Subject: Home rehabilitation glove, new project

We supply home-therapy products to a large maker of rehabilitation equipment. It wants a robotic hand rehabilitation glove with a mirror glove. The first closes and opens a hand weakened by a stroke; the second, on the healthy hand, starts a closing stroke when that hand curls lightly. We expect 20,000 sets a year. Our customer reopens the price every year and usually wants 3% off. The set may therefore cost us 45 US dollars ex works, and its bought parts should be ones that we can quote again elsewhere.

The first version is for a weak left hand of medium size, about 180 mm from wrist to middle fingertip. A fist turns the finger joints by 85, 95 and 70 degrees, from the knuckle outward, and the thumb's by 55 and 75. A limp hand should reach it within 2 seconds. Half closed, every joint needs 0.1 N m of closing torque. The glove must also hold a straight hand open against 0.08 N m at any joint. Patients should be able to take a single finger out of the exercise with the healthy hand, whose fingertips stay bare. Many weak hands cannot be pushed into a closed glove, so a carer must be able to lay it on.

The weak hand can carry 200 g, and the whole set may weigh 800 g. Whatever stands on the table must fit 160 by 130 mm, 75 mm high, with its leads unplugged, and let both hands work 1 m away. It should run for 3 hours without the mains and charge from a 5 V, 2 A USB-C adapter. Expect sweat and daily wiping. The housing round any battery must be of flame class V-0.

If the power fails or the patient presses stop, the hand must be let go. The force must stay limited even when the electronics are at fault.

The designer's answer:

**Fourteen joints that I can't align with**

Four fingers with three joints and a thumb with two make 14 joints, and a finger curls 85 + 95 + 70 = 250 degrees. The pivots lie inside the hand, in a different place in every patient. A hinged linkage would have to be set to each of them. Tendons avoid that, but need a line for closing and another for opening on each finger, with winders to pull them. I choose air: a bellows along the back of each joint lengthens under pressure and curls the finger, and suction shortens it again. The wearer's own joint is the hinge.

The 200 g limit decides where the machinery goes. A pump of 85 g, a battery of 96 g and three valves of 17 g make 232 g before any cloth, so they stand on the table and only a hose reaches the hand. One pump serves all five digits. Four more would add 340 g and break the 800 g limit, and they would add cost too.

The bellows is 16 mm across and 9 mm at its roots. Its mean diameter, less the wall, is 12.2 mm, which gives 117 mm², or 11.7 N at 1 bar. Its axis runs 10.7 mm above the lining, and I take the pivots as 3.5 to 7.5 mm below, so the levers are 14.2 to 18.2 mm. The middle joint is the weakest when half closed: the folds take about 2.1 N and the cloth 22 N mm, which leaves (11.7 - 2.1) x 15.7 - 22 = 128 N mm.

At 85 degrees the knuckle's bellows must grow by 18.2 x 1.48 = 27 mm. Ten folds with two flanks of 3.5 mm hold about 70 mm of wall, so it can. One long bellows per finger would be cheaper to join, but 72 mm of it between end seats would bow sideways at about 0.03 bar (2π x 0.031 N/mm / 72 mm). With a seat on either side of every joint only 14 mm stands free. Bowing then starts near 0.7 bar, and I estimate that the folds meet and stop it after 0.5 mm on a straight finger. Over a bent joint the bellows arches away from the finger, and its push there must be tested.

**Getting the push into the finger**

The cloth lies behind the pivots, so a fist stretches it by 8.5 x 1.48 + 6 x 1.66 + 4.5 x 1.22 = 28 mm. That rules out any stiff tape along the finger. I use 2 mm neoprene laminate, cut on steel-rule dies, with one strip for each joint. The short seams lie under the seats, where a woven tape takes the stitches.

The fingers enter only short caps of 1.5 mm laminate, 36 to 52 mm long and open over the last crease. The rest of the glove is laid on the back of the hand. A wrap and a flap close round its heel with hook tape, and a strap passes through the thumb's web and over the palm.

All 14 bellows are alike, so one mould design makes 280,000 a year. The folds trap any solid core, which rules out plain injection moulding; they are blown in a copolyester elastomer. Each neck slips over a PP spigot whose first band, at 7.7 mm, stretches the 7 mm bore by 10%. An acetal saddle is sewn down, and an acetal clip snaps over it and shuts behind the neck's bead. The 19 seats come in two lengths, 15 mm and, at the fingertips, 11 mm. Acetal suits the latches, which must spring.

**Air, and letting go**

A diaphragm pump gives 5 l/min, +1.2 bar and -0.55 bar. A three-way solenoid valve at each of its ports turns the flow round: both on, the hand closes; both off, it opens. A third valve is open without power and vents the glove. A spring relief valve at 1.1 bar limits a bellows to 12.9 N whatever the electronics do.

Five electric valves on the hand could select fingers, but they would add weight, wiring and cost. I use bought three-way stopcocks with a quarter turn, each held in two forks behind its finger's first seat so that one hand can work it. A plain one, shut on a curled finger, would keep its air in and cut it off from vent and relief valve. These join the finger to a hole in the barrel's side as they cut off the supply. The hole needs no barb, and so no room beside the forks. It and the plug's bore to the finger are 2.4 mm wide; at the 1.8 mm of the other bores, a handle left halfway would still shut the finger in over 6 degrees of its turn. A moulded distributor at the wrist feeds them through 5 x 3 tube, bent no tighter than R 12. Three of its finger branches are parallel and share a mould slide. The splayed one, for the index finger, is drilled.

A full fist grows the bellows by 117 mm² x 320 mm = 37 cm³. Raising about 82 cm³ of bellows and lines to 0.67 bar takes another 55. That is 92 cm³ of free air, and the pump's flow falls meanwhile from 83 to 37 cm³/s, so the stroke takes about 1.7 s.

**Reading the healthy hand**

Bend sensors in the stalls would need leads across every finger. One 60 GHz radar module in a palm pocket sees the fingertips come near, and needs only a three-core cable. The stalls can then stay open at their ends. The module sits in a small ABS case, welded against sweat.

**The box on the table**

The pump lies along the middle, the battery stands beside it and the board lies over the valves and tubes. The shell measures 115 by 135 by 57 mm. Laying the 19 mm thick battery under the pump would lift the pump, and with it the board that overlaps its head. The unit would grow from 65 to at least 76 mm, feet and switch included, over the limit. The halves are injection moulded in V-0 polycarbonate, 3 mm thick, and part in the plane of the air lines, so the air socket is trapped between them. Window film, keypad, stop switch and air socket close openings in this housing, so they are of V-0 grades too. Acetal burns too readily for the socket. It is moulded in the housing's polycarbonate, in a grade rated from 1.5 mm, as its wall is 1.75 mm where it passes through the housing.

Pump and valves draw 1.8 + 3 x 0.25 = 2.55 A at most, behind a 3 A fuse. Their four plugs carry the supply on the same pin, so a swap can't reverse the polarity. The stop switch has a plug of another series, because it carries the unswitched battery. The hose ends in a bayonet plug.

**Building and mending it**

The cloth is sewn first, with the saddles on it, then bellows, spigots and stopcocks are joined into chains. The clips shut these into their saddles, the tubes go on, and after a leak test two screws close the wrist box. In the pump unit everything but the stop switch and the window goes into the open lower half, and is tested there before the lid goes on. Four screws from below open it, and four more free the board, which has to come out before the battery or the pump. The radar's case can't be opened and is replaced whole.

**Against the brief**

- Fist angles: to be tested. On paper a limp hand gets there: the knuckle needs most, 4.3 N for the folds and 3.5 N for the cloth, or 0.67 of the 1 bar available. Both spring rates are estimates, and little torque is left in a full fist.
- Closing within 2 s: 1.7 s calculated from a vented glove, to be tested. After full suction, 45 cm³ x 0.55 = 25 cm³ must be refilled first, which adds 0.3 s and uses up the slack; a pump with more flow must win it back. A stiff hand takes longer.
- 0.1 N m closing: the bellows give at least 0.128, but the cap must pass the push to the finger. I estimate its hold at 8 to 13 N. A half-closed finger asks about 6.6 N of it, a rigid straight one up to 11.7 N, and there the cap may creep. Its lining must grip better before release. To be tested.
- 0.08 N m opening: to be tested. On paper the pump's full suction pulls with 6.4 N, which is 0.091 N m at the end joints, the worst place, but any leak eats into that.
- Single fingers, bare healthy fingertips: met by the stopcocks and the open stalls.
- Laying on: met for the hand itself, but the carer must still slide each finger 36 to 52 mm into its cap. To be tested on clenched hands; if they can't enter, the caps must open lengthwise.
- Light curl as trigger: to be tested; I aim for fingertips within 60 mm.
- Mass: 718 g for the set, met as estimated; the powered glove is estimated at 170 g and must be weighed.
- Table space: met, 143 by 115 by 65 mm over socket, feet and switch.
- 1 m reach: met, hose and cable are 1.2 m.
- 3 hours: not shown. A new battery gives 4.4 Ah x 3.7 V / 5.3 W = 3.1 h, but the 5.3 W is an estimate, and there is almost no reserve for ageing. The draw must be measured, and a larger battery fitted unless it proves much lower.
- USB-C charging: to be tested; the socket sits on the board behind its opening, and the charger is planned there, but not drawn.
- V-0: met by the 3 mm walls of both housing halves and, in the grades specified, by the film, keypad, stop switch and air socket that close openings in them. These grades may cost more. Not shown at the halves' lap, where the tongue is at most 1.4 mm thick and the wall round it just under 1.5 mm: both need thickening, or a grade rated below 1.4 mm.
- Sweat and wiping: to be tested.
- Letting go: met. The third valve vents every finger whose stopcock is open, and a stopcock that cuts its finger off vents it itself. Such stopcocks may cost more than plain ones, and a second maker has yet to be found.
- Force limit: met by the relief valve when closing and by the pump's own limit of 0.55 bar when opening. A finger that is cut off from the relief valve is vented by its stopcock.
- 45 dollars: not costed; a priced parts list has to settle it. The single pump, the common bellows, the shared seats and the hand-turned stopcocks serve it, and standard barbs and tube let us quote most bought parts again.

The folds' life is my largest open question. I estimate 12% strain in a loose fist and more in a full one, in a material that yields at about 30%. The full fist's strain must be worked out, and blown samples cycled to failure. The blown wall and calibrated necks need a tool trial. In a tight fist the little finger's second seat also lifts the soft corner of the wrist flap, which must be cut back.

design.py (build123d, millimetres) builds the pieces and their assembly, and ends with product, the parts list, where each made piece names the folder of its shop programs. Its other words: bodies: what moves as one, the first standing still; joins: how the copies of a body hold; joints: a tree, each at 0 in the pose drawn; stops: copies that meet at the end of a range; springs: their two ends; cables: drawn only; order: each copy with the way it comes from, and how far; show: about six seconds of the product at work; stands: false if it is held, hung or bolted down; slings: cloth or cord fast to two bodies; bends: pressed aside as the other moves; yearly: how many are made in a year; spec: the ratings, loads, sizes and flows of such a product; drives: what moves each axis; tools: tool points with their payload. Part 1 of 3:

FILE: design.py
"""Pneumatic hand rehabilitation glove, its mirror glove and their pump unit."""
import math
from bisect import bisect
from collections import namedtuple
from functools import cache
from itertools import accumulate, cycle

from build123d import *


# ---------------------------------------------------------------- powered glove: cloth
BACK_T, CAP_T, WRAP_T, STRAP_T, SLEEVE_T, TAPE_T = 2, 1.5, 3, 2, 1.5, 1
HAND = Pos(0, 0, 37) * Rot(0, 0, -20)  # the left wrist; y runs toward the fingers
BACK = HAND * Rot(0, -18, 0)  # the lining of the back panel
FOLD_R = 4
Fold = namedtuple("Fold", "start turn angle length")
FOLDS = {"Little": Fold((19, 8), 0, -24, 44.8), "Thumb": Fold((-22, 4), 24, 44, 43)}  # the panel curls round both edges of the hand
PANEL_TAB = [(19, -12), (-21, -12)]  # carries the wrist box
PANEL_WEB = [(-50, 87), (-56, 90), (-67, 69), (-52, 61)]  # carries the strap
PANEL_WINGS = {"Little": [(16, 34), (15, 3)], "Thumb": [(-12, 0)]}

# One row a finger, in the plane of the cloth behind it.
# tip, heading: of the cap; cap: length, half width, height; window: from the mouth, length, half angle, turn;
# knuckle: its place; joints: the others, from the cap's tip; girth: the finger's radius at each joint and at its end;
# chain: front end and heading of the row of seats; root, left, right: edges of the finger's back strips.
Finger = namedtuple("Finger", "tip heading cap window knuckle joints girth chain root left right")
FINGERS = {
    "Index": Finger((-51, 168), -9, (52, 11, 17.5), (11.5, 7.5, 54, 12), (-40, 78), (57, 31), (9.8, 8.5, 7.3, 6.2),
                    ((-46, 152), -7.5), (-11.5, 9), [(-49, 100)], [(-27, 95), (-28, 119)]),
    "Middle": Finger((-2.5, 183), 14, (48, 11, 17.5), (11.5, 6, 54, 12), (-17.5, 92), (58, 31), (10.3, 9, 7.3, 6.2),
                     ((-4, 168), 7), (-10.5, 8), [(-26.5, 95), (-27.5, 120), (-25.5, 124)], [(-6, 105)]),
    "Ring": Finger((17.5, 177), 11.5, (48, 10.5, 17.5), (11.5, 7, 54, 12), (2.5, 86), (57, 30), (9.8, 8.7, 7.3, 6.2),
                   ((14.5, 162), 8.5), (-7, 17), [(-5.5, 105)], [(18.5, 100)]),
    "Little": Finger((17, 145), 9.5, (42, 9.5, 15.5), (11, 7, 46, 27), (3, 64), (50, 26), (8, 7.3, 6.3, 5.3),
                     ((14, 135), 3), (-11, 6), [(0, 95)], [(19, 88)]),
    "Thumb": Finger((-42.5, 111), -26, (36, 11, 18.5), (9, 3.5, 48, -18), (-17, 57), (29,), (10, 8, 6.6),
                    ((-35, 98), -17), (-9, 16), [(-37.5, 70)], [(-6, 62)]),
}
JOINT_RANGES = {"knuckle": 85, "middle": 95, "end": 70}
CAP_TAPER, CAP_FULL = (1, 2.5), 2.7  # a cap loses so much half width and height toward its tip
LITTLE_SLIP = 18
THUMB_RANGES = {"knuckle": 55, "end": 75}
JOINT_DEPTHS, THUMB_DEPTHS = (7.5, 5, 3.5), (7, 5.5)  # of each pivot under the skin
FINGER_EASE = 0.4  # between the back of a finger and the lining

# The heel of the palm under the wrap: y, x and z of its crown, fullness on the thumb's side.
HEEL = [(-8, -2, 38, 2.8), (18, -3, 37, 2.6), (44, -5, 32, 2.0), (70, -2, 28, 1.8), (98, 6, 27, 1.8)]
HEEL_FULL = 3.6  # on the little finger's side
WRAP_SEAM_X, WRAP_SEAM_Z, WRAP_SEAM_ANGLE = -33, 0, 40
FLAP_SEAM_X, FLAP_SEAM_Z = 30, 15.5
FLAP_LIFT = WRAP_T + TAPE_T
BINDING_W = 5
WRAP_EDGE = [(-88, 47), (-71, 50), (-56, 48.5), (-34, 46.5), (-15, 47), (10, 46)]  # meets its seam square
WRAP_CUFF = [(10, 7), (-15, 0), (-40, -2)]
FLAP_EDGE = [(40, 87), (27, 85), (17, 77), (-4, 59), (-25, 47), (-37, 39), (-42.5, 28), (-41.5, 16), (-36, 6), (-27, -1.5), (-15, -4.5), (0, -2), (15, 4), (35, 15)]  # likewise
BINDING_SEAMS = {"wrap": (WRAP_EDGE, 1, 0.2, 0.95), "flap": (FLAP_EDGE, -1, 0.12, 0.95)}  # edge, side, and from and to which share of it
FLAP_SIDE_SEAM = [(27.5, 78), (28, 50), (27.5, 19)]
FLAP_HOOK = ((-14, 22), 36, 28)

STRAP = HAND * Pos(-57, 78.5, 0) * Rot(0, 0, -29)  # x runs across the palm
STRAP_W, STRAP_R, STRAP_CORNER = 21, 5, 4
STRAP_PATH = [(0, -18.2), (0, 17), (52, 44.5), (81, 44), (107, 35)]  # x, z of its middle at each bend
STRAP_FOOT_SLANT = 8.6
SLEEVE_L, SLEEVE_W, SLEEVE_FROM = 56, 27, 1.5
PATCH, PATCH_FROM_END = 16, 2.5
THREAD_W, THREAD_T, ZIGZAG_PITCH, ZIGZAG_W = 0.5, 0.3, 3.6, 4.5
TACK_L, TACK_PITCH, STITCH_PITCH, STITCH_W = 6, 1.6, 3, 0.8
SEAM_TAPE_W, SEAM_TAPE_L, SEAM_TAPE_T = 12, 14, 0.5

# ---------------------------------------------------------------- powered glove: actuators
DRAFT = 1
BELLOWS_GRADE = "TPC-ET elastomer for blow moulding, 45 Shore D, 90 MPa"
BELLOWS_D, BELLOWS_FOLDS, FOLD_PITCH = 16, 10, 1.4
BELLOWS_ROOT_D, BELLOWS_WALL, CREST_R = 9, 0.3, 0.33
BELLOWS_L = BELLOWS_FOLDS * FOLD_PITCH  # at rest, and on a straight finger
NECK_D, NECK_BORE, NECK_L, BEAD_D, BEAD_L = 8, 7, 7, 9.2, 2.4  # the bore is sized by a pin
SPIGOT_D, SEAL_D, SPIGOT_BORE, COLLAR_D = NECK_BORE + 0.2, NECK_BORE + 0.7, 4.8, 9
SEAT_L, TIP_SEAT_L, SEAT_W, SEAT_H, SEAT_R, SEAT_WALL, AXIS_H = 15, 11, 15.6, 15.7, 5, 1.2, 8.2
SEAT_PLAY, SKIRT_DRAFT, NOSE_CHAMFER, PLUG_PROUD = 0.1, 3, 0.7, 1.3
SEAT_BORE, JAW_D, JAW_W = 8.3, 7.9, 0.5  # a neck on its spigot is 8.18 across, so a latched seat squeezes over a quarter of its wall
SADDLE_W, SADDLE_POCKET = SEAT_W - 2 * SEAT_WALL - 0.6, BEAD_D + 0.5
LUG_Z, LUG_H, LUG_L, LUG_OUT = 2, 1.6, 4, 0.75
LATCH_TRAVEL = 0.3  # a clip can be pressed so far past its place, to snap in
STEM_D = JAW_D - LATCH_TRAVEL  # of nipple and tip plug in the seat's wall
SEW_HOLE_D, SEW_PITCH = 1.4, 4.5
SEAT_Z = -BACK_T - SEAM_TAPE_T
AXIS_Z = SEAT_Z - AXIS_H

# ---------------------------------------------------------------- air lines
TUBE_D, TUBE_BORE, HOSE_D, HOSE_BORE = 5, 3, 6, 4  # barbs fit tube 5 x 3 and hose 6 x 4; no tube is bent under R 12
BARB_L, BARB_GRIP, STEM_GRIP, AIR_D, HOSE_AIR_D = 5, 0.9, 0.3, 1.8, 2.8
SENSOR_TUBE_BORE = 2.5  # the pressure sensor's port is slimmer than the barbs, and stretches this by a fifth
BARB_COUNT = {SENSOR_TUBE_BORE: 1, TUBE_BORE: 1, HOSE_BORE: 2}
HOSE_BARB_L = BARB_COUNT[HOSE_BORE] * BARB_L
SHORT_TUBE_L = 2 * BARB_L + 0.5
VALVE_D, VALVE_H, PLUG_D, PLUG_TIGHT = 7.6, 8, 5, 0.03
VALVE_VENT_D = 2.4  # wider than the air way, so that no position of the handle keeps a finger's air in
VALVE_ARM = 5.2  # from the plug's axis to the root of each barb
VALVE_Y = -SHORT_TUBE_L - VALVE_ARM
PORT_D, FORK_W, FORK_T, FORK_RISE, FORK_CATCH = 4.4, 7.6, 1.3, 2.6, 0.2
HANDLE_L, HANDLE_H, HANDLE_T, STOP_H, STOP_ANGLE, VALVE_TURN = 15, 4, 2.2, 2.2, 45, 90
DISTRIBUTOR_Y, DISTRIBUTOR_Z, DISTRIBUTOR_D = 1.5, -8, 6
DISTRIBUTOR_ROLL = 4  # lines the little finger's barb up with its valve
DISTRIBUTOR_ENDS, BRANCH_ROOT, BRANCH_AIR_D = (-11, 35.5), 4, 1.6
Branch = namedtuple("Branch", "x splay root", defaults=(0, BRANCH_ROOT))
BRANCHES = {"Little": Branch(31.5), "Ring": Branch(23.5), "Middle": Branch(1), "Index": Branch(-6, 35, 5.5)}
TUBE_SHARES = {"Thumb": 2.8, "Index": 1.3, "Ring": 1.1}  # even out the two bends of these tubes
BOX_X, BOX_L, BOX_W, BOX_H, BOX_R, BOX_WALL = 0, 36, 22, 6, 4, 1.4  # each half of the wrist box
BOX_SCREWS, BOX_BOSS, BOX_SCREW_Z = [(-9, -5), (9, -5)], -1.2, -2.4

# ---------------------------------------------------------------- mirror glove
KNIT_T = 1
MIRROR = Pos(128.5, -56, 21.7) * Rot(0, 0, -21)  # the right wrist; z = 0 is the side seam
# Rows of the last: y, x from, x to, height of the palm side, height of the back.
LAST_PALM = [(1, -32, 33.5, 19, 19), (14, -36, 33.5, 19, 18.5), (32, -42, 36, 18, 17), (55, -45, 42, 16, 15.5), (78, -45.8, 45, 14.5, 14), (90, -45.8, 45.8, 12.3, 12.3), (102, -44.5, 44.5, 7, 7)]
LAST_THUMB = [(-70, -8, 3, 11, 7), (-63, -16, 11, 18.5, 10), (-53, -22, 16.5, 21.5, 12), (-40, -27, 18, 22, 12.5), (-27, -27, 16, 20, 12), (-13, -21.5, 12.5, 16, 11), (3, -8.5, 8.5, 10, 9)]
LAST_THUMB_AT = Pos(57.5, 83.5, 0) * Rot(0, 0, -35)
STALLS = [(-34, -40.5, 10.2, 131), (-13.5, -15.2, 11, 132), (9.8, 9.6, 10.6, 133), (35, 36.6, 11, 133)]  # x at the root and at the mouth, half width, y of the mouth
STALL_ROOT, STALL_H, CUFF_Y = 76, 10, 5
GUSSET_Y, GUSSET_LAP = 100, 1.4
THUMB_SEAM = [(15, 77), (13.5, 62), (11, 49), (8, 35), (15, 26), (27.5, 25)]
THUMB_MOUTH = [(58.5, 71.5), (52.5, 74), (49, 80), (48.5, 88)]
POCKET_EDGE = [(-26, 30), (-17, 28.5), (-6, 29), (6, 35)]
POCKET_TOP = [(10, 49), (13.5, 73), (-36, 76)]
POCKET_TAIL = [(-39, 42), (-38, 25), (-32.5, 21.5)]  # the cable leaves under it
# Stitch rows on the palm side: the cloth that each holds down, and its course.
MIRROR_SEAMS = {"Thumb root seam": ("thumb", [(15.8, 75.5), (14.4, 62), (11.9, 49), (9, 35), (15.5, 27), (21, 25.8)]),
                "Thumb side seam": ("thumb", [(27, 27.5), (41, 48.5), (54.5, 68.5)]),
                "Pocket seam": ("pocket", [(-18.5, 29.7), (-6, 30.1), (4, 34.9)])}
TUNNEL, TUNNEL_W, TUNNEL_H = [(16, -39.5, 15.5), (31, -28.5, 21.8), (47, -22.5, 23.9)], 18, 15  # y, x and z of its crown
POCKET_RISE = [(15, 11), (7, 7), (2.2, 3.2), (0, -0.5)]  # how far below its top, how far out from the sensor
SENSOR_AT = (-13, 56)
SENSOR_L, SENSOR_W, SENSOR_H, SENSOR_R, SENSOR_WALL, SENSOR_LIP, SENSOR_Z = 34, 26, 7, 4, 1.4, 0.5, 17.9
TONGUE_PLAY, RIDGE_W, RIDGE_H = 0.05, 0.5, 0.35  # the weld of the sensor's case
SENSOR_BOARD, SENSOR_BOARD_T, SENSOR_BOARD_X, SENSOR_BOARD_Z, LEDGE_PITCH = (23.4, 22.8), 0.8, 3.7, 2.6, 20.4
RADAR, RADAR_Y = (18.6, 15, 1.8), -2.6
MIRROR_CABLE_D, CABLE_NOTCH_X, CABLE_SEAL_D, CABLE_GRIP_D, CABLE_GRIPS = 4, -11, 3.7, 3.3, (-8.5, -4.5)
CUFF_W, CUFF_H, CUFF_R, CUFF_T, CUFF_SEAM_Y = 65.5, 38, 17.5, 1.5, 3.7
TAB, TAB_HOOK, SLIT_X, SLIT_W = ((-3, 24), 54, 30), ((12, 24), 18, 24), 0.3, 3
TAB_LEAN = Pos(0.6, 0, -0.35) * Rot(0, -0.7, 0)  # the tab's root lies on the glove, its free end on the hook tape
BACK_OPENING = ((-6, 62), 20, 13)
HEALTHY_FINGERS = [((-45, 155), 7), ((-18.5, 182), 8.4), ((3, 189), 8.6), ((34.5, 175), 8.6)]  # tip, radius

# ---------------------------------------------------------------- the wearer's hands: y, x from and to, z from and to, fullness
LEFT_HAND = [(-112, -34, 35, 0, 48, 2.1), (-70, -27, 31, 0.3, 42, 2.1), (-30, -23.5, 28.5, 0.3, 37, 2.2), (0, -23, 27, 0.2, 35, 2.3), (24, -29, 25.5, 0.1, 33, 2.3), (48, -41, 24, 0.1, 28, 2.5), (68, -49, 25, 0.1, 24.5, 2.8), (84, -50, 25, 0.6, 23, 3), (97, -47, 19, 4, 21, 3.2), (107, -36, 3, 10, 18.5, 3)]
THENAR = ((-13, 24, 15.5), (-15.5, 53, 11), 14, 11)
RIGHT_HAND = [(-52, -25, 31, -20, 20, 2.1), (-25, -26, 29, -18.5, 18.5, 2.2), (3, -28, 29, -18.8, 18.8, 2.3), (30, -31, 33, -16.5, 13, 2.3), (55, -42, 40, -15.4, 15.5, 2.6), (78, -44, 43, -13.8, 14.3, 2.7), (95, -42, 41, -10, 10, 2.7)]
HEALTHY_THUMB = [(-6, -50, 2), (0, -8, 2), (4, 7, 7)]

# ---------------------------------------------------------------- pump unit, all of it
UNIT = Pos(-245, -155, 3) * Rot(0, 0, -90)  # the underside of its floor; the sockets face +y
UNIT_W, UNIT_L, UNIT_H, UNIT_R, UNIT_EDGE, UNIT_WALL, UNIT_DRAFT = 115, 135, 57, 14, 5, 3, 2
SPLIT_Z, LIP_H, LIP_T = 20, 2, 1.4  # the halves part in the plane of the air lines
TOWERS, TOWER_H = [(x, y) for x in (-46, 46) for y in (-56, 56)], 44
FEET = [(x, y) for x in (-32, 32) for y in (-54, 54)]
BOSS_D, PILOT_D, CLEAR_D, WELL_D, WELL_FLOOR = 6, 2.4, 3.3, 7.6, 2  # for tapping screws 2.9
MOTOR_D, MOTOR_L, PUMP_D, PUMP_L, PUMP_PORT_X = 27.7, 32.6, 32, 27, 6
PUMP_SLEEVE_D, PUMP_SLEEVE_L, CRADLE_Y, CRADLE_D, CLAMP_X, CLAMP_W, CLAMP_T, RIB_T = 33, 28, -43, 32.4, 24, 12, 2.5, 1.5
SOLENOID_X, SOLENOID_Y, SOLENOID_HEAD, SOLENOID_HEAD_D, SOLENOID_FRAME = 25, 13, 4, 11, (15, 20, 13)
ELBOW_ARM = SOLENOID_Y - SHORT_TUBE_L  # an elbow between two short tubes leads from each port of the pump to its valve
SOLENOID_SCREW = SOLENOID_HEAD + SOLENOID_FRAME[1] / 2
VENT_AT, VENT_BEND = (-40, -36), (-48, 19)
SOLENOID_PLACES = [Pos(-SOLENOID_X, SOLENOID_Y), Pos(SOLENOID_X, SOLENOID_Y) * Rot(0, 0, 180), Pos(*VENT_AT) * Rot(0, 0, 180)]  # at the pump's outlet, at its inlet, and the vent
TEE_Y, TEE_ARM, GAUGE_AT, GAUGE_H = 34, 3, (-20, 21), 6
GAUGE_PORT_D, GAUGE_LEAD_IN = 3, 0.4  # the port of an XGZP6859D
TEE_TUBE_L = TEE_Y - TEE_ARM - SOLENOID_Y - SOLENOID_HEAD
SENSOR_LOOP = [((3.5, 33, -11.5), (0.9, -0.4, -0.3)), ((13.5, 22.5, -13), (0.35, -0.95, 0.05)), ((-12.5, 11.5, -9), (-0.35, 0.9, 0.35))]  # long enough to push on with the board lifted
SOCKET_Y, SOCKET_ARM, SOCKET_D, SOCKET_BORE, SOCKET_FLOOR, SOCKET_END, SOCKET_EAR = 56, 4, 10, 6.5, 61, 75, 4
BAYONET_Y, BAYONET_D, BAYONET_TURN, BAYONET_CATCH, GRIP_L, WING_W = 71.5, 2.2, 55, 0.3, 12, 16
LOCK_RING = (7, 2)  # an O-ring as the bayonet's spring: squeezed by a tenth, and by a quarter while the pins pass the catches
GRIP_Y = SOCKET_END + 0.9 * LOCK_RING[1]
O_RING, O_RING_Y, GROOVE_D, GROOVE_W, SOCKET_MOUTH = (4, 1.5), 65, 4.08, 2.1, 7.3  # the ring clears the bayonet slots
BATTERY, BATTERY_AT, BATTERY_WALL_H = (19, 68, 37), (44, -12), 27
BATTERY_LEAD_Y, BATTERY_LEAD_Z, BATTERY_LEAD_PITCH = -28, 26, 4  # the pack's leads leave its flat side in a level row, clear above the bay's wall
PAD_W, PAD_T, PAD_SQUEEZE, HOLD_PITCH = 8, 2, 0.7, 22
BOARD_W, BOARD_Y, BOARD_Z, BOARD_T, BOARD_R, BOARD_HOLE_D = 78, (-32, 63), 43, 1.6, 3, 3.2
BOARD_SCREWS, PILLAR_D, PILLAR_CORE, PILOT_L = [(-22, -26), (22, -26), (-33, 47), (33, 47)], 8.4, 5.2, 9
KEYS, KEY_D, SWITCH_H = [(14 * k, -11) for k in range(-2, 3)], 9.5, 5  # mode, time, start and pause, level down, level up
DISPLAY = ((0, 18), 52, 21)
LAMPS, LAMP_HOLE_D = [(32, 14.5), (32, 21.5)], 5.5  # LEDs of 5 mm under the window: charging, full
OVERLAY, OVERLAY_T = ((0, 4), 92, 84), 0.75
JACK_X, JACK_H, USB_X, LEAD_PITCH, LEAD_H = -20, 2.5, 20, 2.5, 3
USB_SOCKET = (8.94, 7.3, 3.2)
ROCKER_XY, ROCKER_CUT = (KEYS[0][0], -50), (19.2, 13)
FINGER_WELL, FINGER_WELL_H = ((0, 54.5), 28, 10), 4  # two fingers hook in it while the thumb pushes the plug home
XA_SOCKET, XA_PLUG, XA_FOOT, XA_LATCH = (7.5, 9.7, 5.6), (5.4, 8.9, 3.6), (1, 2.9, 3), (3, 0.8)  # JST XA, two poles, for the stop switch
XA_CATCH_Y, XA_CATCH_H, XA_OVERHANG = -3, 0.6, 1  # its mouth stands past the board's edge, so that its feet clear the keypad's rail
PLUG_OUT = 2  # of each lead's plug from its socket
LEAD_SOCKETS = {"pump": (0, BOARD_Y[0], 180), "pressure": (-BOARD_W / 2, 4, 90), "suction": (BOARD_W / 2, 33, -90), "battery": (31, BOARD_Y[0], 180), "switch": (-30, BOARD_Y[0] - XA_OVERHANG, 180), "vent": (-BOARD_W / 2, 27.5, 90)}
# The way of hose and cable over the table: place and heading. Both are 1.2 m long, and loop side by side behind the pump unit
HOSE_WAY = [((64, -42, 40), (0.4, -0.8, -0.4)), ((76, -82, 17), (0.2, -0.9, -0.35)), ((70, -138, 3), (-0.45, -0.9, 0)), ((-40, -195, 3), (-1, 0, 0)), ((-142, -115, 3), (-0.2, 1, 0)),
            ((-160, 45, 3), (0, 1, 0)), ((-235, 125, 3), (-1, 0, 0)), ((-305, 40, 3), (0, -1, 0)), ((-230, -55, 4), (1, -0.1, 0.03)), ((-148, -75, 12), (0.9, -0.4, 0.1)), ((-96, -122, 20), (0, -1, 0.1))]
CABLE_WAY = [((80.5, -50, 15), (-0.4, -0.75, -0.5)), ((71.5, -84, 3), (-0.2, -1, -0.1)), ((32, -124, 2), (-1, 0, 0)), ((-5, -100, 2), (-0.6, 0.8, 0)), ((-34, -86, 2), (-1, -0.1, 0)), ((-72, -116, 2), (-0.75, -0.65, 0)),
             ((-105, -122, 2), (-0.85, 0.5, 0)), ((-128, -78, 2), (-0.25, 1, 0)), ((-140, 70, 2), (0, 1, 0)), ((-235, 185, 2), (-1, 0, 0)), ((-335, 55, 2), (0, -1, 0)),
             ((-235, -70, 4), (1, -0.1, 0.03)), ((-155, -82, 26), (0.9, -0.2, 0.35)), ((-120, -112, 43), (0, -1, 0.25))]


# ================================================================ shared shapes
def tan(degrees):
    return math.tan(math.radians(degrees))


def point(place, x=0, y=0, z=0):
    return (place * Pos(x, y, z)).position


def way(place, x=0, y=0, z=0):
    return (point(place, x, y, z) - place.position).normalized()


def outline(*runs):
    """A pattern piece: a curve through each run of points, and a straight edge from run to run."""
    with BuildSketch() as pattern:
        with BuildLine():
            for run, following in zip(runs, runs[1:] + runs[:1]):
                if len(run) > 1:
                    Spline(*run) if len(run) > 2 else Line(*run)
                Line(run[-1], following[0])
        make_face()
    return pattern.sketch


def polygon(points):
    return outline(*[[tuple(p)[:2]] for p in points])


def patch(centre, length, width, radius):
    with BuildSketch() as pattern:
        with Locations(centre):
            RectangleRounded(length, width, radius)
    return pattern.sketch


def widened(pattern, margin):
    with BuildSketch() as wider:
        add(pattern)
        offset(amount=margin)
    return wider.sketch


def prism(pattern, low=-60, high=80):
    with BuildPart() as part:
        extrude(Pos(0, 0, low) * pattern, high - low, dir=(0, 0, 1))
    return part.part


def turned(profile):
    """A round body about y from (radius, y) points."""
    with BuildPart() as part:
        revolve(polygon(profile), Axis.Y)
    return part.part


def rod(d, start, end):
    return turned([(0, start), (d / 2, start), (d / 2, end), (0, end)])


def barb(root, bore=TUBE_BORE):
    """(radius, y) along a hose barb, from its root to its tip; the hose's has two crests."""
    tooth = [(STEM_GRIP, 0), (STEM_GRIP, BARB_L / 2), (BARB_GRIP, BARB_L / 2)]
    teeth = [((bore + grip) / 2, root + k * BARB_L + y) for k in range(BARB_COUNT[bore]) for grip, y in tooth]
    return [*teeth, (bore / 2, root + BARB_COUNT[bore] * BARB_L)]


def spout(d, root, bore=TUBE_BORE):
    """A solid stub along y that ends in a barb."""
    return turned([(0, 0), (d / 2, 0), (d / 2, root), *barb(root, bore), (0, root + BARB_L)])


def quarter(full, count=7):
    """A quarter of a superellipse from (1, 0) to (0, 1)."""
    rays = [(math.cos(k * math.pi / 2 / count), math.sin(k * math.pi / 2 / count)) for k in range(count + 1)]
    return [(c / (c**full + s**full) ** (1 / full), s / (c**full + s**full) ** (1 / full)) for c, s in rays]


def spaced(points, count):
    """Points at even steps along a fine polyline, and the step."""
    run = [0, *accumulate((b - a).length for a, b in zip(points, points[1:]))]
    step = run[-1] / count
    spots = [(bisect(run, k * step) - 1, k * step) for k in range(count)]
    return [points[i] + (points[i + 1] - points[i]) * ((s - run[i]) / (run[i + 1] - run[i])) for i, s in spots] + points[-1:], step


def evened(rows, count):
    """Rows at even steps of their first number, on curves through the given rows that never overshoot them."""
    rates = [[(v - u) / (b[0] - a[0]) for u, v in zip(a, b)] for a, b in zip(rows, rows[1:])]
    slopes = [rates[0], *([2 * p * q / (p + q) if p * q > 0 else 0 for p, q in zip(a, b)] for a, b in zip(rates, rates[1:])), rates[-1]]
    for i in range(count):
        y = rows[0][0] + (rows[-1][0] - rows[0][0]) * i / (count - 1)
        k = min(bisect([row[0] for row in rows], y), len(rows) - 1) - 1
        h = rows[k + 1][0] - rows[k][0]
        t = (y - rows[k][0]) / h
        yield [a + (b - a) * t * t * (3 - 2 * t) + h * t * (1 - t) * (p * (1 - t) - q * t) for a, b, p, q in zip(*rows[k : k + 2], *slopes[k : k + 2])]


def arch(y, left, crown, right, full, foot, count=12):
    """A section across y: up from left (x, z) over the crown to right, and closed by legs down to z = foot."""
    sides = [[Vector(crown[0] + (x - crown[0]) * a, y, z + (crown[1] - z) * b) for a, b in quarter(n, 60)] for (x, z), n in zip((left, right), full)]
    curve, step = spaced(sides[0] + sides[1][-2::-1], count)
    over = Edge.make_spline(curve, [Vector(0, 0, step), Vector(0, 0, -step)], parameters=list(range(count + 1)), scale=False)
    under = [curve[-1], (right[0], y, foot), (left[0], y, foot), curve[0]]
    return Wire([over, *(Edge.make_line(a, b) for a, b in zip(under, under[1:]))])


def oval(y, x0, x1, z0, z1, full):
    """A closed section across y."""
    corner = quarter(full, 4)
    upper = corner[:-1] + [(-a, b) for a, b in corner[:0:-1]]
    ring = [Vector((x0 + x1 + side * a * (x1 - x0)) / 2, y, (z0 + z1 + side * b * (z1 - z0)) / 2) for side in (1, -1) for a, b in upper]
    return Wire([Edge.make_spline(ring, periodic=True, parameters=list(range(len(ring) + 1)))])


def covering(inner, outer, pattern, seam_z=0):
    """Cloth that lies on a last: what is between two bodies, inside its pattern and above its seam."""
    with BuildPart() as cloth:
        add(outer)
        add(inner, mode=Mode.SUBTRACT)
        add(prism(pattern, seam_z), mode=Mode.INTERSECT)
    return cloth.part


def tube(stations, d=TUBE_D, bore=TUBE_BORE, share=1):
    """A soft tube through (point, direction) stations, in two arcs from each to the next; share: the first arc's tangent over the second's. Each end runs straight over its barb."""
    (start, out), (end, into) = stations[0], stations[-1]
    lap = BARB_COUNT[bore] * BARB_L
    inner = [(start + out * lap, out), *stations[1:-1], (end - into * lap, into)]
    with BuildPart() as part:
        with BuildLine() as path:
            Line(start, inner[0][0])
            for (a, u), (b, v) in zip(inner, inner[1:]):
                square, along = (b - a).length ** 2, (b - a).dot(u * share + v)
                tangent = square / (along + math.sqrt(along**2 + 2 * share * (1 - u.dot(v)) * square))
                joint = (a + (b + (u - v) * tangent) * share) / (1 + share)
                TangentArc(a, joint, tangent=u)
                TangentArc(b, joint, tangent=-v)
            Line(inner[-1][0], end)
        with BuildSketch(Plane(start, z_dir=out)):
            Circle(d / 2)
            Circle(bore / 2, mode=Mode.SUBTRACT)
        sweep(path=path.wire())
    return part.part


def topstitch(last, course):
    """A row of stitches on the cloth over a last, along a flat curve; the thread dips at each needle hole."""
    count = 2 * round(course.length / STITCH_PITCH)
    hits = [max(last.find_intersection_points(Axis(course @ (k / count), (0, 0, 1))), key=lambda hit: hit[0].Z) for k in range(count + 1)]
    sections = []
    for k, (at, out) in enumerate(hits):
        side = (hits[min(k + 1, count)][0] - hits[max(k - 1, 0)][0]).cross(out).normalized() * STITCH_W / 2
        rise = THREAD_T if k % 2 else THREAD_T / 3
        sections.append(Wire.make_polygon([at + side * s + out * h for s, h in ((-1, -0.1), (1, -0.1), (1, rise), (-1, rise))]))
    with BuildPart() as seam:
        add(Solid.make_loft(sections, ruled=True))
    return seam.part


def drafted(length, width, radius, low, high, draft=DRAFT):
    """A rounded block that narrows from z = low toward z = high."""
    inset = abs(high - low) * tan(draft)
    with BuildPart() as part:
        for z, less in ((low, 0), (high, inset)):
            with BuildSketch(Plane.XY.offset(z)):
                RectangleRounded(length - 2 * less, width - 2 * less, radius)
        loft(ruled=True)
    return part.part


def post(d, low, high, draft=DRAFT):
    """A round boss or core pin that narrows from z = low toward z = high."""
    return Rot(90, 0, 0) * turned([(0, low), (d / 2, low), (d / 2 - abs(high - low) * tan(draft), high), (0, high)])


def tray(length, width, height, radius, wall, edge, draft=DRAFT):
    """An open moulded shell: floor on z = 0, rim at z = height."""
    with BuildPart() as part:
        for inset, mode in ((0, Mode.ADD), (wall, Mode.SUBTRACT)):
            block = drafted(length - 2 * inset, width - 2 * inset, radius - inset, height, inset, draft)
            add(block.fillet(max(edge - inset, 0.4), block.edges().group_by(Axis.Z)[0]), mode=mode)
    return part.part


# ================================================================ places on the powered glove
def fold_line(name):
    return Pos(*FOLDS[name].start) * Rot(0, 0, FOLDS[name].turn)


def wing(name):
    """The plane of the cloth behind a finger, from the middle of the back panel."""
    if name not in FOLDS:
        return Location()
    return fold_line(name) * Pos(0, 0, FOLD_R) * Rot(0, FOLDS[name].angle, 0) * Pos(0, 0, -FOLD_R)


def cloth_at(name):
    return BACK * wing(name)


def chain_stations(name):
    """y of the middle of each seat and of each bellows, from the rear face of the base seat."""
    *starts, tip = [k * (SEAT_L + BELLOWS_L) for k in range(len(FINGERS[name].girth))]
    return [y + SEAT_L / 2 for y in starts] + [tip + TIP_SEAT_L / 2], [y + SEAT_L + BELLOWS_L / 2 for y in starts]


def chain_line(name):
    front, heading = FINGERS[name].chain
    return Pos(*front) * Rot(0, 0, -heading) * Pos(0, -chain_stations(name)[0][-1] - TIP_SEAT_L / 2)


def cap_line(name):
    finger = FINGERS[name]
    return Pos(*finger.tip) * Rot(0, 0, -finger.heading) * Pos(0, -finger.cap[0])


def chain_at(name, y=0, z=AXIS_Z):
    """A place on a finger's chain; its z points away from the hand."""
    return cloth_at(name) * chain_line(name) * Pos(0, y, z) * Rot(0, 180, 0)


def bellows_at(name, y):
    return chain_at(name, y - BELLOWS_L / 2 - NECK_L) * Rot(-90, 0, 0)


def strip_root(name):
    return [point(chain_line(name), x, SEAT_L / 2) for x in FINGERS[name].root]


def joint_centres(name):
    """The wearer's joints from the knuckle outward, and the middle of the fingertip."""
    finger = FINGERS[name]
    along = [finger.cap[0] - back for back in (*finger.joints, finger.cap[1] - 1)]
    places = [Vector(*finger.knuckle), *(point(cap_line(name), 0, y) for y in along)]
    return [p + Vector(0, 0, r + FINGER_EASE) for p, r in zip(places, finger.girth)]


# ================================================================ powered glove: cloth
def panel_patterns():
    """The middle of the back panel, and its two wings, each in its own plane."""
    ends = {name: [point(fold_line(name), 0, y) for y in (0, fold.length)] for name, fold in FOLDS.items()}
    front = [p for name in ("Ring", "Middle", "Index") for p in strip_root(name)[::-1]]
    middle = polygon([*PANEL_TAB[::-1], *ends["Little"], *front, *PANEL_WEB, *ends["Thumb"][::-1]])
    roots = {"Little": strip_root("Little")[1:], "Thumb": strip_root("Thumb")[::-1]}
    return middle, {name: polygon([(0, 0), (0, fold.length), *roots[name], *PANEL_WINGS[name]]) for name, fold in FOLDS.items()}


def make_back_panel():
    middle, wings = panel_patterns()
    with BuildPart() as panel:
        add(prism(middle, -BACK_T, 0))
        for name, fold in FOLDS.items():
            edge = fold_line(name) * Plane.YZ.location * polygon([(0, 0), (fold.length, 0), (fold.length, -BACK_T), (0, -BACK_T)])
            revolve(edge, Axis(point(fold_line(name), z=FOLD_R), way(fold_line(name), y=fold.angle)), abs(fold.angle))
            add(wing(name) * prism(wings[name], -BACK_T, 0))
    return panel.part


def strip_pattern(name, joint):
    """The cloth behind one joint. It lies behind the pivot, so it must stretch: 28 along a finger in a fist.
    A finger's back is cut in one strip a joint, with a taped seam under each seat but the tip seat"""
    finger, cap = FINGERS[name], cap_line(name)
    length, half, _ = finger.cap
    left, right = strip_root(name)
    cuts = [0, *chain_stations(name)[0][1:-1], 200]
    nose = half - CAP_TAPER[0]
    corners = [point(cap, x, y) for x, y in ((-half, 0), (-nose, length - nose), (nose, length - nose), (half, 0))]
    with BuildSketch() as pattern:
        with BuildLine():
            Polyline(*corners[2:], *finger.right[::-1], right, left, *finger.left, *corners[:2])
            ThreePointArc(corners[1], point(cap, 0, length), corners[2])
        make_face()
        with Locations(chain_line(name) * Pos(0, cuts[joint])):
            Rectangle(100, cuts[joint + 1] - cuts[joint], align=(Align.CENTER, Align.MIN), mode=Mode.INTERSECT)
    return pattern.sketch


def make_strip(name, joint):
    with BuildPart() as strip:
        extrude(strip_pattern(name, joint), BACK_T, dir=(0, 0, -1))
    return strip.part


def make_seam_tape():
    """Woven tape under each seat: it laps the cloth by 7 on both sides of a seam, and takes the saddle's stitches."""
    with BuildPart() as tape:
        extrude(patch((0, 0), SEAM_TAPE_W, SEAM_TAPE_L, 1), SEAM_TAPE_T)
    return tape.part


def cap_section(y, half, height, foot):
    """The right half of a section across a cap."""
    curve = [Vector(half * a, y, height * b) for a, b in quarter(CAP_FULL)[:-1]] + [Vector(0, y, height)]
    over = Edge.make_spline(curve, [Vector(0, 0, 1), Vector(-1, 0, 0)], parameters=list(range(len(curve))))
    return Face(Wire([over, *Wire.make_polygon([curve[-1], (0, y, foot), *([(half, y, foot)] if foot else []), curve[0]], close=False).edges()]))


def cap_last(name, inset, mouth=0, foot=0):
    """The fingertip that a cap is shaped on."""
    length, half, height = FINGERS[name].cap
    nose = half - CAP_TAPER[0]
    front = cap_section(length - nose, nose - inset, height - CAP_TAPER[1] - inset, foot)
    with BuildPart() as last:
        loft([cap_section(mouth, half - inset, height - inset, foot), front], ruled=True)
        mirror(about=Plane.YZ)
        revolve(front, Axis((0, length - nose, 0), (0, 0, 1)), 180)
    return last.part


def make_cap_seam(name):
    """The zigzag stitch round a cap's rim."""
    length, half, _ = FINGERS[name].cap
    nose = half - CAP_TAPER[0]
    start = min(point(cap_line(name).inverse() * chain_line(name), y=chain_stations(name)[0][-2]).Y - 2, 0.5)
    with BuildLine() as rim:
        arc = ThreePointArc((-nose, length - nose), (0, length), (nose, length - nose))
        Polyline((-half, start), (-half, 1), arc @ 0)
        Polyline(arc @ 1, (half, 1), (half, start))
    path, count, sections = rim.wire(), round(2 * rim.wire().length / ZIGZAG_PITCH), []
    for k in range(count + 1):
        at = path @ (k / count)
        out = (at - Vector(0, min(at.Y, length - nose))).normalized()
        at += Vector(0, 0, k % 2 * 3 - 1.5)
        sections.append(Wire.make_polygon([at + out * t + Vector(0, 0, z) for t, z in ((-0.1, 0), (THREAD_T, 0), (THREAD_T, 0.8), (-0.1, 0.8))]))
    with BuildPart() as seam:
        add(Solid.make_loft(sections, ruled=True))
    return seam.part


def cap_window(name):
    """The window over the last crease of the finger, cut square to the cloth."""
    _, half, height = FINGERS[name].cap
    start, length, angle, turn = FINGERS[name].window
    centre = Pos(0, start, height - half) * Rot(0, turn, 0)
    with BuildPart() as window:
        for rise in (2, 14):
            with BuildSketch(Plane(centre).offset(rise)):
                with BuildLine():
                    w = rise * tan(angle)
                    Bezier((-w, 0), (-0.8 * w, 1.1 * length), (0.8 * w, 1.1 * length), (w, 0))
                    Bezier((w, 0), (0.8 * w, -0.25 * length), (-0.8 * w, -0.25 * length), (-w, 0))
                make_face()
        loft(ruled=True)
    return window.part


def make_finger_cap(name):
    with BuildPart() as cap:
        add(cap_last(name, 0))
        add(cap_last(name, CAP_T, -1, -1), mode=Mode.SUBTRACT)
        add(cap_window(name), mode=Mode.SUBTRACT)
    return cap.part


@cache
def heel_last(grow):
    """The heel of the hand, with layers of cloth of that thickness on it."""
    slant = math.cos(math.radians(WRAP_SEAM_ANGLE))
    right = (FLAP_SEAM_X + grow - FLAP_LIFT - WRAP_T, FLAP_SEAM_Z - 1)
    left = lambda y: (WRAP_SEAM_X - y * tan(WRAP_SEAM_ANGLE) + (WRAP_T - grow) / slant, WRAP_SEAM_Z - 1)
    return Solid.make_loft([arch(y, left(y), (x, z + grow), right, (full - grow * (full - 2) / 18, HEEL_FULL - grow / 20), grow - 16, 20) for y, x, z, full in HEEL])


def bound_edge(edge, pattern):
    """The band of a pattern that the binding covers."""
    curve = Edge.make_spline([Vector(p) for p in edge])
    stations = [(curve @ (k / 40), (curve % (k / 40)).cross(Vector(0, 0, BINDING_W))) for k in range(41)]
    band = outline(*[[tuple(p + n * side)[:2] for p, n in stations][::side] for side in (1, -1)])
    with BuildSketch() as binding:
        add(pattern)
        add(band, mode=Mode.INTERSECT)
    return binding.sketch


@cache
def heel_layers():
    """Each layer round the heel of the hand: pattern, cloth under it, thickness, z of its seam."""
    wrap = outline(WRAP_EDGE, WRAP_CUFF, [(WRAP_EDGE[0][0], WRAP_CUFF[-1][1])])
    flap = outline(FLAP_EDGE)
    return {
        "wrap": (wrap, 0, WRAP_T, WRAP_SEAM_Z),
        "wrap binding": (bound_edge(WRAP_EDGE, wrap), WRAP_T, TAPE_T, WRAP_SEAM_Z),
        "flap hook": (patch(*FLAP_HOOK, 8), WRAP_T, TAPE_T, WRAP_SEAM_Z),
        "flap": (flap, FLAP_LIFT, WRAP_T, FLAP_SEAM_Z),
        "flap binding": (bound_edge(FLAP_EDGE, flap), FLAP_LIFT + WRAP_T, TAPE_T, FLAP_SEAM_Z),
    }


def make_heel_layer(name):
    pattern, under, thickness, seam = heel_layers()[name]
    with BuildPart() as layer:
        add(covering(heel_last(under), heel_last(under + thickness), pattern, seam))
        if thickness == WRAP_T:  # thick cloth ends square to its face where the edge climbs the side of the hand
            lining = heel_last(under - 0.3).faces().sort_by(Axis.Z)[-1] & prism(widened(pattern, 1.1), seam - 0.5)
            add(Solid.thicken(lining.faces()[0], thickness + 1.5), mode=Mode.INTERSECT)
    return layer.part


def make_binding_seam(name):
    """The stitches along a binding's inner edge."""
    edge, inward, start, end = BINDING_SEAMS[name]
    _, under, thickness, _ = heel_layers()[f"{name} binding"]
    curve = Edge.make_spline([Vector(p) for p in edge])
    shares = [start + (end - start) * k / 20 for k in range(21)]
    course = Edge.make_spline([curve @ t + (curve % t).cross(Vector(0, 0, inward * (BINDING_W - 1))) for t in shares])
    return topstitch(heel_last(under + thickness), course)


def make_flap_side_seam():
    return topstitch(heel_last(FLAP_LIFT + WRAP_T), Edge.make_spline([Vector(p) for p in FLAP_SIDE_SEAM]))


def strap_leg(k, along=0):
    """A place in the middle of the strap's k-th straight; x runs along it."""
    (x0, z0), (x1, z1) = STRAP_PATH[k : k + 2]
    return Pos(x0, 0, z0) * Rot(0, -math.degrees(math.atan2(z1 - z0, x1 - x0)), 0) * Pos(along, 0, 0)


def make_strap():
    foot, spare = STRAP_PATH[0], STRAP_W / 2 * tan(STRAP_FOOT_SLANT) + 1
    with BuildPart() as strap:
        with BuildLine(Plane.XZ) as path:
            FilletPolyline((foot[0], foot[1] - spare), *STRAP_PATH[1:], radius=STRAP_R + STRAP_T / 2)
        with BuildSketch(Plane((foot[0], 0, foot[1] - spare))):
            Rectangle(STRAP_T, STRAP_W)
        sweep(path=path.line)
        split(bisect_by=Plane((foot[0], 0, foot[1]), z_dir=(0, -tan(STRAP_FOOT_SLANT), 1)))
        end = strap.faces().sort_by(Axis.X)[-1]
        fillet(end.edges().sort_by(SortBy.LENGTH)[:2], STRAP_CORNER)
    return strap.part


def make_strap_sleeve():
    """A pad folded round the strap; its edges meet on top."""
    with BuildPart() as sleeve:
        with BuildSketch(Plane.YZ):
            SlotOverall(SLEEVE_W, 4 * SLEEVE_T)
            SlotOverall(SLEEVE_W - 2 * SLEEVE_T, 2 * SLEEVE_T, mode=Mode.SUBTRACT)
            Rectangle(THREAD_W, 3 * SLEEVE_T, align=(Align.CENTER, Align.MIN), mode=Mode.SUBTRACT)
        extrude(amount=SLEEVE_L)
    return sleeve.part


def make_strap_hook():
    with BuildPart() as hook:
        extrude(patch((0, 0), PATCH, PATCH, 1), TAPE_T)
    return hook.part


def make_zigzag_seam(length, pitch):
    turns = [(1 + k * pitch / 2, (-1) ** k * ZIGZAG_W / 2) for k in range(int(2 * (length - 2) / pitch) + 1)]
    across = THREAD_W * math.hypot(ZIGZAG_W, pitch / 2) / pitch
    with BuildPart() as seam:
        extrude(polygon([(x, y - across) for x, y in turns] + [(x, y + across) for x, y in turns[::-1]]), THREAD_T, dir=(0, 0, 1))
    return seam.part


def make_box_stitch():
    with BuildPart() as seam:
        with BuildSketch():
            RectangleRounded(PATCH - THREAD_W, PATCH - THREAD_W, 1)
            RectangleRounded(PATCH - 3 * THREAD_W, PATCH - 3 * THREAD_W, 1 - THREAD_W, mode=Mode.SUBTRACT)
        extrude(amount=THREAD_T)
    return seam.part


# ================================================================ powered glove: actuators
def bellows_form(inside=False):
    """The outside of a bellows, or the air space of its folds: straight flanks between round roots and crests, and a bead on each neck."""
    length, skin = BELLOWS_L + 2 * NECK_L, BELLOWS_WALL / 2 * (-1 if inside else 1)
    folds = [(NECK_D, NECK_L), *[(BELLOWS_D if k % 2 else BELLOWS_ROOT_D, NECK_L + k * FOLD_PITCH / 2) for k in range(1, 2 * BELLOWS_FOLDS)], (NECK_D, length - NECK_L)]
    runs = [folds] if inside else [bead(), folds, [(d, length - y) for d, y in bead()[::-1]]]
    neck, end = (NECK_D - BELLOWS_WALL) / 2 + skin, NECK_L - 0.1 if inside else 0
    with BuildPart() as form:
        with BuildSketch(Plane.XZ):
            with BuildLine():
                at = Vector(neck, end)
                for run in runs:
                    flank = Line(at, (neck, run[0][1]))
                    turns = [(Vector((d - BELLOWS_WALL) / 2 + r, y), skin - r) for (d, y), r in zip(run, cycle((CREST_R, -CREST_R)))]
                    for (a, ra), (b, rb) in zip(turns, turns[1:]):
                        out = (b - a).normalized().rotate(Axis.Z, -math.degrees(math.acos((ra - rb) / (b - a).length)))
                        TangentArc(flank @ 1, a + out * ra, tangent=flank % 1)
                        flank = Line(a + out * ra, b + out * rb)
                    at = Vector(neck, run[-1][1])
                    TangentArc(flank @ 1, at, tangent=flank % 1)
                Polyline(at, (neck, length - end), (0, length - end), (0, end), (neck, end))
            make_face()
        revolve(axis=Axis.Z)
    return form.part


def bead():
    """(diameter, distance from the neck's end) at the feet and the crest of the bead that catches behind a seat's wall."""
    behind = NECK_L - SEAT_WALL - SEAT_PLAY
    return [(NECK_D, behind - BEAD_L), (BEAD_D, behind - 0.4 * BEAD_L), (NECK_D, behind)]


def make_bellows():
    """Blown to the length at which it is fitted, so that it has no preload. The folds thin from root to crest, and are drawn with their mean wall"""
    length = BELLOWS_L + 2 * NECK_L
    bore = [(NECK_BORE / 2, 0), *[((NECK_BORE + d - NECK_D) / 2, y) for d, y in bead()]]
    with BuildPart() as bellows:
        add(bellows_form())
        add(bellows_form(inside=True), mode=Mode.SUBTRACT)
        revolve(Plane.XZ * polygon([(0, 0), *bore, *[(r, length - y) for r, y in bore[::-1]], (0, length)]), Axis.Z, mode=Mode.SUBTRACT)
    return bellows.part


def seat_bore(length):
    """The way through a seat; the inner edge of each end wall is a narrow jaw."""
    jaw = length / 2 - SEAT_PLAY - SEAT_WALL + JAW_W
    half = [(JAW_D / 2, jaw), (SEAT_BORE / 2, jaw + 0.3), (SEAT_BORE / 2, length), (0, length)]
    return Pos(0, 0, AXIS_H) * turned(half + [(r, -y) for r, y in half[::-1]])


def skirt_room(width, height, length):
    """A wedge that leans as the inside of a clip's skirts does."""
    with BuildPart() as wedge:
        with BuildSketch(Plane.XZ):
            Trapezoid(width, height, 90 - SKIRT_DRAFT, align=(Align.CENTER, Align.MIN))
        extrude(amount=length, both=True)
    return wedge.part


def make_saddle(length):
    """The lower half of a seat: sewn on like a button, it cradles the necks of two bellows."""
    span = length - 3 * SEAT_PLAY
    with BuildPart() as saddle:
        add(drafted(SADDLE_W + 2, span, 0.4, LUG_Z, AXIS_H - LATCH_TRAVEL))
        add(Pos(0, 0, LUG_Z) * skirt_room(SADDLE_W, AXIS_H, length), mode=Mode.INTERSECT)
        add(drafted(SADDLE_W, span, 0.4, LUG_Z, 0))
        with BuildSketch(Plane.XY.offset(LUG_Z)):
            Rectangle(SADDLE_W + 2 * LUG_OUT, LUG_L)
        with BuildSketch(Plane.XY.offset(LUG_Z + LUG_H)):
            Rectangle(SADDLE_W - 0.4, LUG_L - 0.2)
        loft()
        add(drafted(SADDLE_POCKET, span - 2 * SEAT_WALL, 0.5, AXIS_H, SEAT_WALL, 0.6), mode=Mode.SUBTRACT)
        add(seat_bore(length), mode=Mode.SUBTRACT)
        with GridLocations(SEW_PITCH, length - 6.5, 2, 2):
            Cylinder(SEW_HOLE_D / 2, 4 * SEAT_WALL, mode=Mode.SUBTRACT)
    return saddle.part

def valve_fork():
    """A fork that snaps round one port of a stopcock."""
    throat, top = PORT_D / 2 - FORK_CATCH, AXIS_H + FORK_RISE
    with BuildPart() as fork:
        add(drafted(FORK_W, FORK_T, 0.2, LUG_Z, top, 0.6))
        with BuildSketch(Plane.XZ):
            with Locations((0, AXIS_H)):
                Circle(PORT_D / 2)
            mouth = [(throat, AXIS_H), (throat, top - 1.3), (throat + 0.7, top)]
            add(polygon(mouth + [(-x, z) for x, z in mouth[::-1]]))
        extrude(amount=FORK_T, both=True, mode=Mode.SUBTRACT)
    return fork.part


def make_base_saddle():
    """A chain's first saddle. Its tail holds the stopcock against turning, so that one hand can work it."""
    tail = VALVE_ARM - VALVE_Y + 0.5
    with BuildPart() as saddle:
        add(make_saddle(SEAT_L))
        with Locations((0, (1 - tail - SEAT_L) / 2)):
            add(drafted(FORK_W + 0.6, tail + 1, 0.4, LUG_Z, 0))
        with Locations((0, VALVE_Y - SEAT_L / 2)):
            with GridLocations(0, VALVE_D + FORK_T, 1, 2):
                add(valve_fork())
            with GridLocations(0, SEW_PITCH - 1, 1, 2):
                Cylinder(SEW_HOLE_D / 2, 4 * LUG_Z, mode=Mode.SUBTRACT)
    return saddle.part


def clip_window(side):
    """The window in a clip's skirt that snaps over the saddle's lug. The squeezed necks hold its sill against the lug, with no play."""
    height = LUG_H + LATCH_TRAVEL
    return Pos(side * SEAT_W / 2, 0, LUG_Z + height / 2) * Rot(0, -side * 90, 0) * drafted(height, LUG_L + 0.5, 0.1, 0, SEAT_WALL + 0.3)


def make_seat_clip(length):
    """The upper half of a seat: its end walls shut on the necks, behind their beads. The tip seat's nose is chamfered."""
    inside = SEAT_W - 2 * SEAT_WALL
    with BuildPart() as clip:
        for inset, mode in ((0, Mode.ADD), (SEAT_WALL, Mode.SUBTRACT)):
            with BuildPart(mode=mode) as block:
                with BuildSketch():
                    Rectangle(SEAT_W - 2 * inset, length - 2 * SEAT_PLAY - 2 * inset)
                extrude(amount=SEAT_H - inset, taper=DRAFT)
                fillet(block.edges().group_by(Axis.Z)[-1].filter_by(Axis.Y), SEAT_R - inset)
                if inset:
                    add(skirt_room(inside, SEAT_H, length), mode=Mode.INTERSECT)
                elif length == TIP_SEAT_L:
                    chamfer(block.faces().sort_by(Axis.Y)[-1].edges().sort_by(Axis.Z)[1:], NOSE_CHAMFER)
        add(skirt_room(inside, AXIS_H, length), mode=Mode.SUBTRACT)
        add(seat_bore(length), mode=Mode.SUBTRACT)
        add([clip_window(1), clip_window(-1)], mode=Mode.SUBTRACT)
    return clip.part


def spigot(end):
    """(radius, y) along the spigot that fills a bellows' neck, from its shoulder to its chamfered end. The neck seals on the first band, stretched by 10%, and again under the seat's jaw."""
    root = end - NECK_L
    return [(SEAL_D / 2 + 0.03, root), (SEAL_D / 2, root + 3), (SPIGOT_D / 2, root + 4.5), (SPIGOT_D / 2, end - 0.6), (NECK_BORE / 2 - 0.25, end), (SPIGOT_BORE / 2, end)]


def make_link_tube():
    """Joins the air spaces of two bellows inside a seat."""
    side = [(COLLAR_D / 2, 0), (COLLAR_D / 2 - 0.05, SEAT_L / 2 - NECK_L), *spigot(SEAT_L / 2), (SPIGOT_BORE / 2 - 0.1, 0)]
    with BuildPart() as link:
        revolve(polygon(side + [(r, -y) for r, y in side[-2:0:-1]]), Axis.Y)
    return link.part


def make_inlet_nipple():
    """Feeds the first bellows through the rear wall of the base seat."""
    collar, r = SEAT_WALL + 0.4, STEM_D / 2
    rings = [p for y in (collar, SEAT_L - NECK_L - 1) for p in ((r, y), (COLLAR_D / 2, y), (COLLAR_D / 2, y + 1), (r, y + 1))]
    outside = [(r, 0), *rings[:-1]]
    inside = [(SPIGOT_BORE / 2 - 0.2, 1.4), (AIR_D / 2, 1.2), (AIR_D / 2, -BARB_L)]
    with BuildPart() as nipple:
        revolve(polygon([(r, -y) for r, y in barb(0)[::-1]] + outside + spigot(SEAT_L) + inside), Axis.Y)
    return nipple.part


def make_tip_plug():
    """Shuts the last bellows; its end stands a little proud of the tip seat."""
    collar, r = SEAT_WALL + 0.4, STEM_D / 2
    outside = [(0, -PLUG_PROUD), (r - 0.4, -PLUG_PROUD), (r, 0.4 - PLUG_PROUD), (r, collar), (COLLAR_D / 2, collar), (COLLAR_D / 2 + 0.04, TIP_SEAT_L - NECK_L)]
    with BuildPart() as plug:
        revolve(polygon(outside + spigot(TIP_SEAT_L) + [(SPIGOT_BORE / 2 - 0.15, 0.5), (0, 0.5)]), Axis.Y)
    return plug.part


# ================================================================ powered glove: air lines
def make_straight_tube(length):
    with BuildPart() as part:
        with BuildSketch(Plane.XZ):
            Circle(TUBE_D / 2)
            Circle(TUBE_BORE / 2, mode=Mode.SUBTRACT)
        extrude(amount=-length)
    return part.part


def stop_sector(middle, angle, low, high):
    """A sector of the valve's rim."""
    inner, outer = PLUG_D / 2 - 0.3, VALVE_D / 2 - 0.15
    with BuildPart() as sector:
        section = Plane.XZ.rotated((0, 0, middle - angle / 2)) * polygon([(inner, low), (outer, low), (outer, high), (inner, high)])
        revolve(section, Axis.Z, angle)
    return sector.part


def make_valve_body():
    """A bought stopcock's barrel, with a vent hole in its side; two teeth on its rim limit the plug to a quarter turn."""
    with BuildPart() as body:
        add([post(VALVE_D, 0, VALVE_H / 2), post(VALVE_D, 0, -VALVE_H / 2)])
        add([Rot(0, 0, turn) * spout(PORT_D, VALVE_ARM) for turn in (0, 180)])
        add([stop_sector(side + 90 + VALVE_TURN / 2, 180 - VALVE_TURN - STOP_ANGLE, VALVE_H / 2, VALVE_H / 2 + STOP_H) for side in (-90, 90)])
        Cylinder(PLUG_D / 2, 2 * VALVE_H, mode=Mode.SUBTRACT)
        add(rod(AIR_D, -20, 20), mode=Mode.SUBTRACT)
        add(Rot(0, 0, 90) * rod(VALVE_VENT_D, 0, VALVE_D), mode=Mode.SUBTRACT)
    return body.part


def make_valve_plug():
    """Its plug, which comes greased and leak-tested in the barrel; open with the handle along the tube. Turned across, its side bore joins the finger to the vent hole."""
    r, low, hub = (PLUG_D + PLUG_TIGHT) / 2, -VALVE_H / 2 - 0.1, VALVE_H / 2 + STOP_H + 0.1
    with BuildPart() as plug:
        profile = [(0, low - 1.5), (r, low - 1.5), (r + 0.3, low), (r, low), (r, hub), (r + 0.6, hub), (r + 0.5, hub + HANDLE_H), (0, hub + HANDLE_H)]
        revolve(Plane.XZ * polygon(profile), Axis.Z)
        with BuildSketch(Plane.XY.offset(hub)) as handle:
            Trapezoid(HANDLE_T, HANDLE_L / 2, 88, align=(Align.CENTER, Align.MIN))
            fillet(handle.vertices().group_by(Axis.Y)[-1], 0.7)
            mirror(about=Plane.XZ)
        extrude(amount=HANDLE_H, taper=DRAFT)
        add([stop_sector(side, STOP_ANGLE, VALVE_H / 2 + 0.1, hub) for side in (-90, 90)])
        add([rod(AIR_D, -r - 1, r + 1), Rot(0, 0, -90) * rod(VALVE_VENT_D, 0, r + 1), post(2.6, hub + HANDLE_H, VALVE_H / 2)], mode=Mode.SUBTRACT)
    return plug.part


def branch_at(name):
    """Where a branch leaves the distributor's axis; y runs along it."""
    return Pos(BRANCHES[name].x, 0, 0) * Rot(0, 0, BRANCHES[name].splay)


def distributor_bores():
    """The gallery from the hose's end and from the thumb's end, and the bores of the four branches."""
    left, right = DISTRIBUTOR_ENDS
    meet = BRANCHES["Middle"].x - 3
    along = Rot(0, 0, -90)
    mouth = right + HOSE_BARB_L + 1
    gallery = [along * turned([(0, meet), (AIR_D / 2, meet), (HOSE_AIR_D / 2, mouth), (0, mouth)]), along * rod(BRANCH_AIR_D, left - BARB_L - 1, meet)]
    return gallery, [branch_at(name) * rod(BRANCH_AIR_D, 0, branch.root + BARB_L + 1) for name, branch in BRANCHES.items()]


def make_distributor(drilled=True):
    """A comb: hose at one end, thumb at the other, four fingers from its side. The index finger's branch is splayed toward its valve, and drilled."""
    left, right = DISTRIBUTOR_ENDS
    r = DISTRIBUTOR_D / 2
    gallery, branches = distributor_bores()
    wall = BOX_L / 2 - BOX_WALL - 0.2
    collar = [(r, wall - 1.5), (r + 1.2, wall - 1.5), (r + 1.2, wall), (r, wall)]  # passes a pull on the hose to the wrist box
    profile = [(0, left - BARB_L), *[(a, -y) for a, y in barb(-left)[::-1]], (r, left), *collar, (r, right), *barb(right, HOSE_BORE), (0, right + HOSE_BARB_L)]
    with BuildPart() as comb:
        add(Rot(0, 0, -90) * turned(profile))
        add([branch_at(name) * spout(PORT_D, branch.root) for name, branch in BRANCHES.items()])
        add(gallery, mode=Mode.SUBTRACT)
        add(branches if drilled else branches[:-1], mode=Mode.SUBTRACT)
    return comb.part


DISTRIBUTOR_AT = BACK * Pos(0, DISTRIBUTOR_Y, DISTRIBUTOR_Z) * Rot(DISTRIBUTOR_ROLL, 0, 0)


def make_branch_tube(name):
    valve = DISTRIBUTOR_AT.inverse() * chain_at(name, VALVE_Y - VALVE_ARM)
    port = branch_at(name) * Pos(0, BRANCHES[name].root) if name in BRANCHES else Pos(DISTRIBUTOR_ENDS[0], 0) * Rot(0, 0, 90)
    return tube([(point(end), way(end, y=-1)) for end in (valve, port)], share=TUBE_SHARES.get(name, 1))


def box_notches():
    """The ways through the wrist box's rim, for the distributor and three of its tubes."""
    across = Pos(0, DISTRIBUTOR_Y, 0) * Rot(0, 0, -90)
    ahead = [Pos(0, DISTRIBUTOR_Y, 0) * branch_at(name) * rod(TUBE_D + 1.6, BOX_W / 4, BOX_W / 2 + 3.5) for name in ("Middle", "Index")]
    return [across * rod(DISTRIBUTOR_D, BOX_L / 2 - 3, BOX_L / 2 + 0.5), across * rod(TUBE_D + 0.4, -BOX_L / 2 - 0.5, 3 - BOX_L / 2), *ahead]


def box_half(side):
    """A half of the wrist box, with its parting on z = 0."""
    with BuildPart() as half:
        add(Rot(0, 90 + 90 * side, 0) * Pos(0, 0, -BOX_H) * tray(BOX_L, BOX_W, BOX_H, BOX_R, BOX_WALL, 2))
        add(box_notches(), mode=Mode.SUBTRACT)
    return half.part


def make_wrist_box_base():
    with BuildPart() as base:
        add(box_half(1))
        with Locations(*BOX_SCREWS):
            add(post(4.8, BOX_H - 1, BOX_BOSS))
            add(post(1.8, BOX_BOSS, BOX_H - 0.9, 0.55), mode=Mode.SUBTRACT)
        with Locations((-11, 5.5, BOX_H), (11, 5.5, BOX_H), (0, -5.5, BOX_H)), GridLocations(SEW_PITCH, 0, 2, 1):
            Cylinder(SEW_HOLE_D / 2, 4 * BOX_WALL, mode=Mode.SUBTRACT)
    return base.part


def make_wrist_box_lid():
    with BuildPart() as lid:
        add(box_half(-1))
        with Locations(*BOX_SCREWS):
            add(post(7, 1 - BOX_H, BOX_BOSS))
            add([post(4.8, -BOX_H, BOX_SCREW_Z), post(2.5, -3, 1, 0)], mode=Mode.SUBTRACT)
    return lid.part
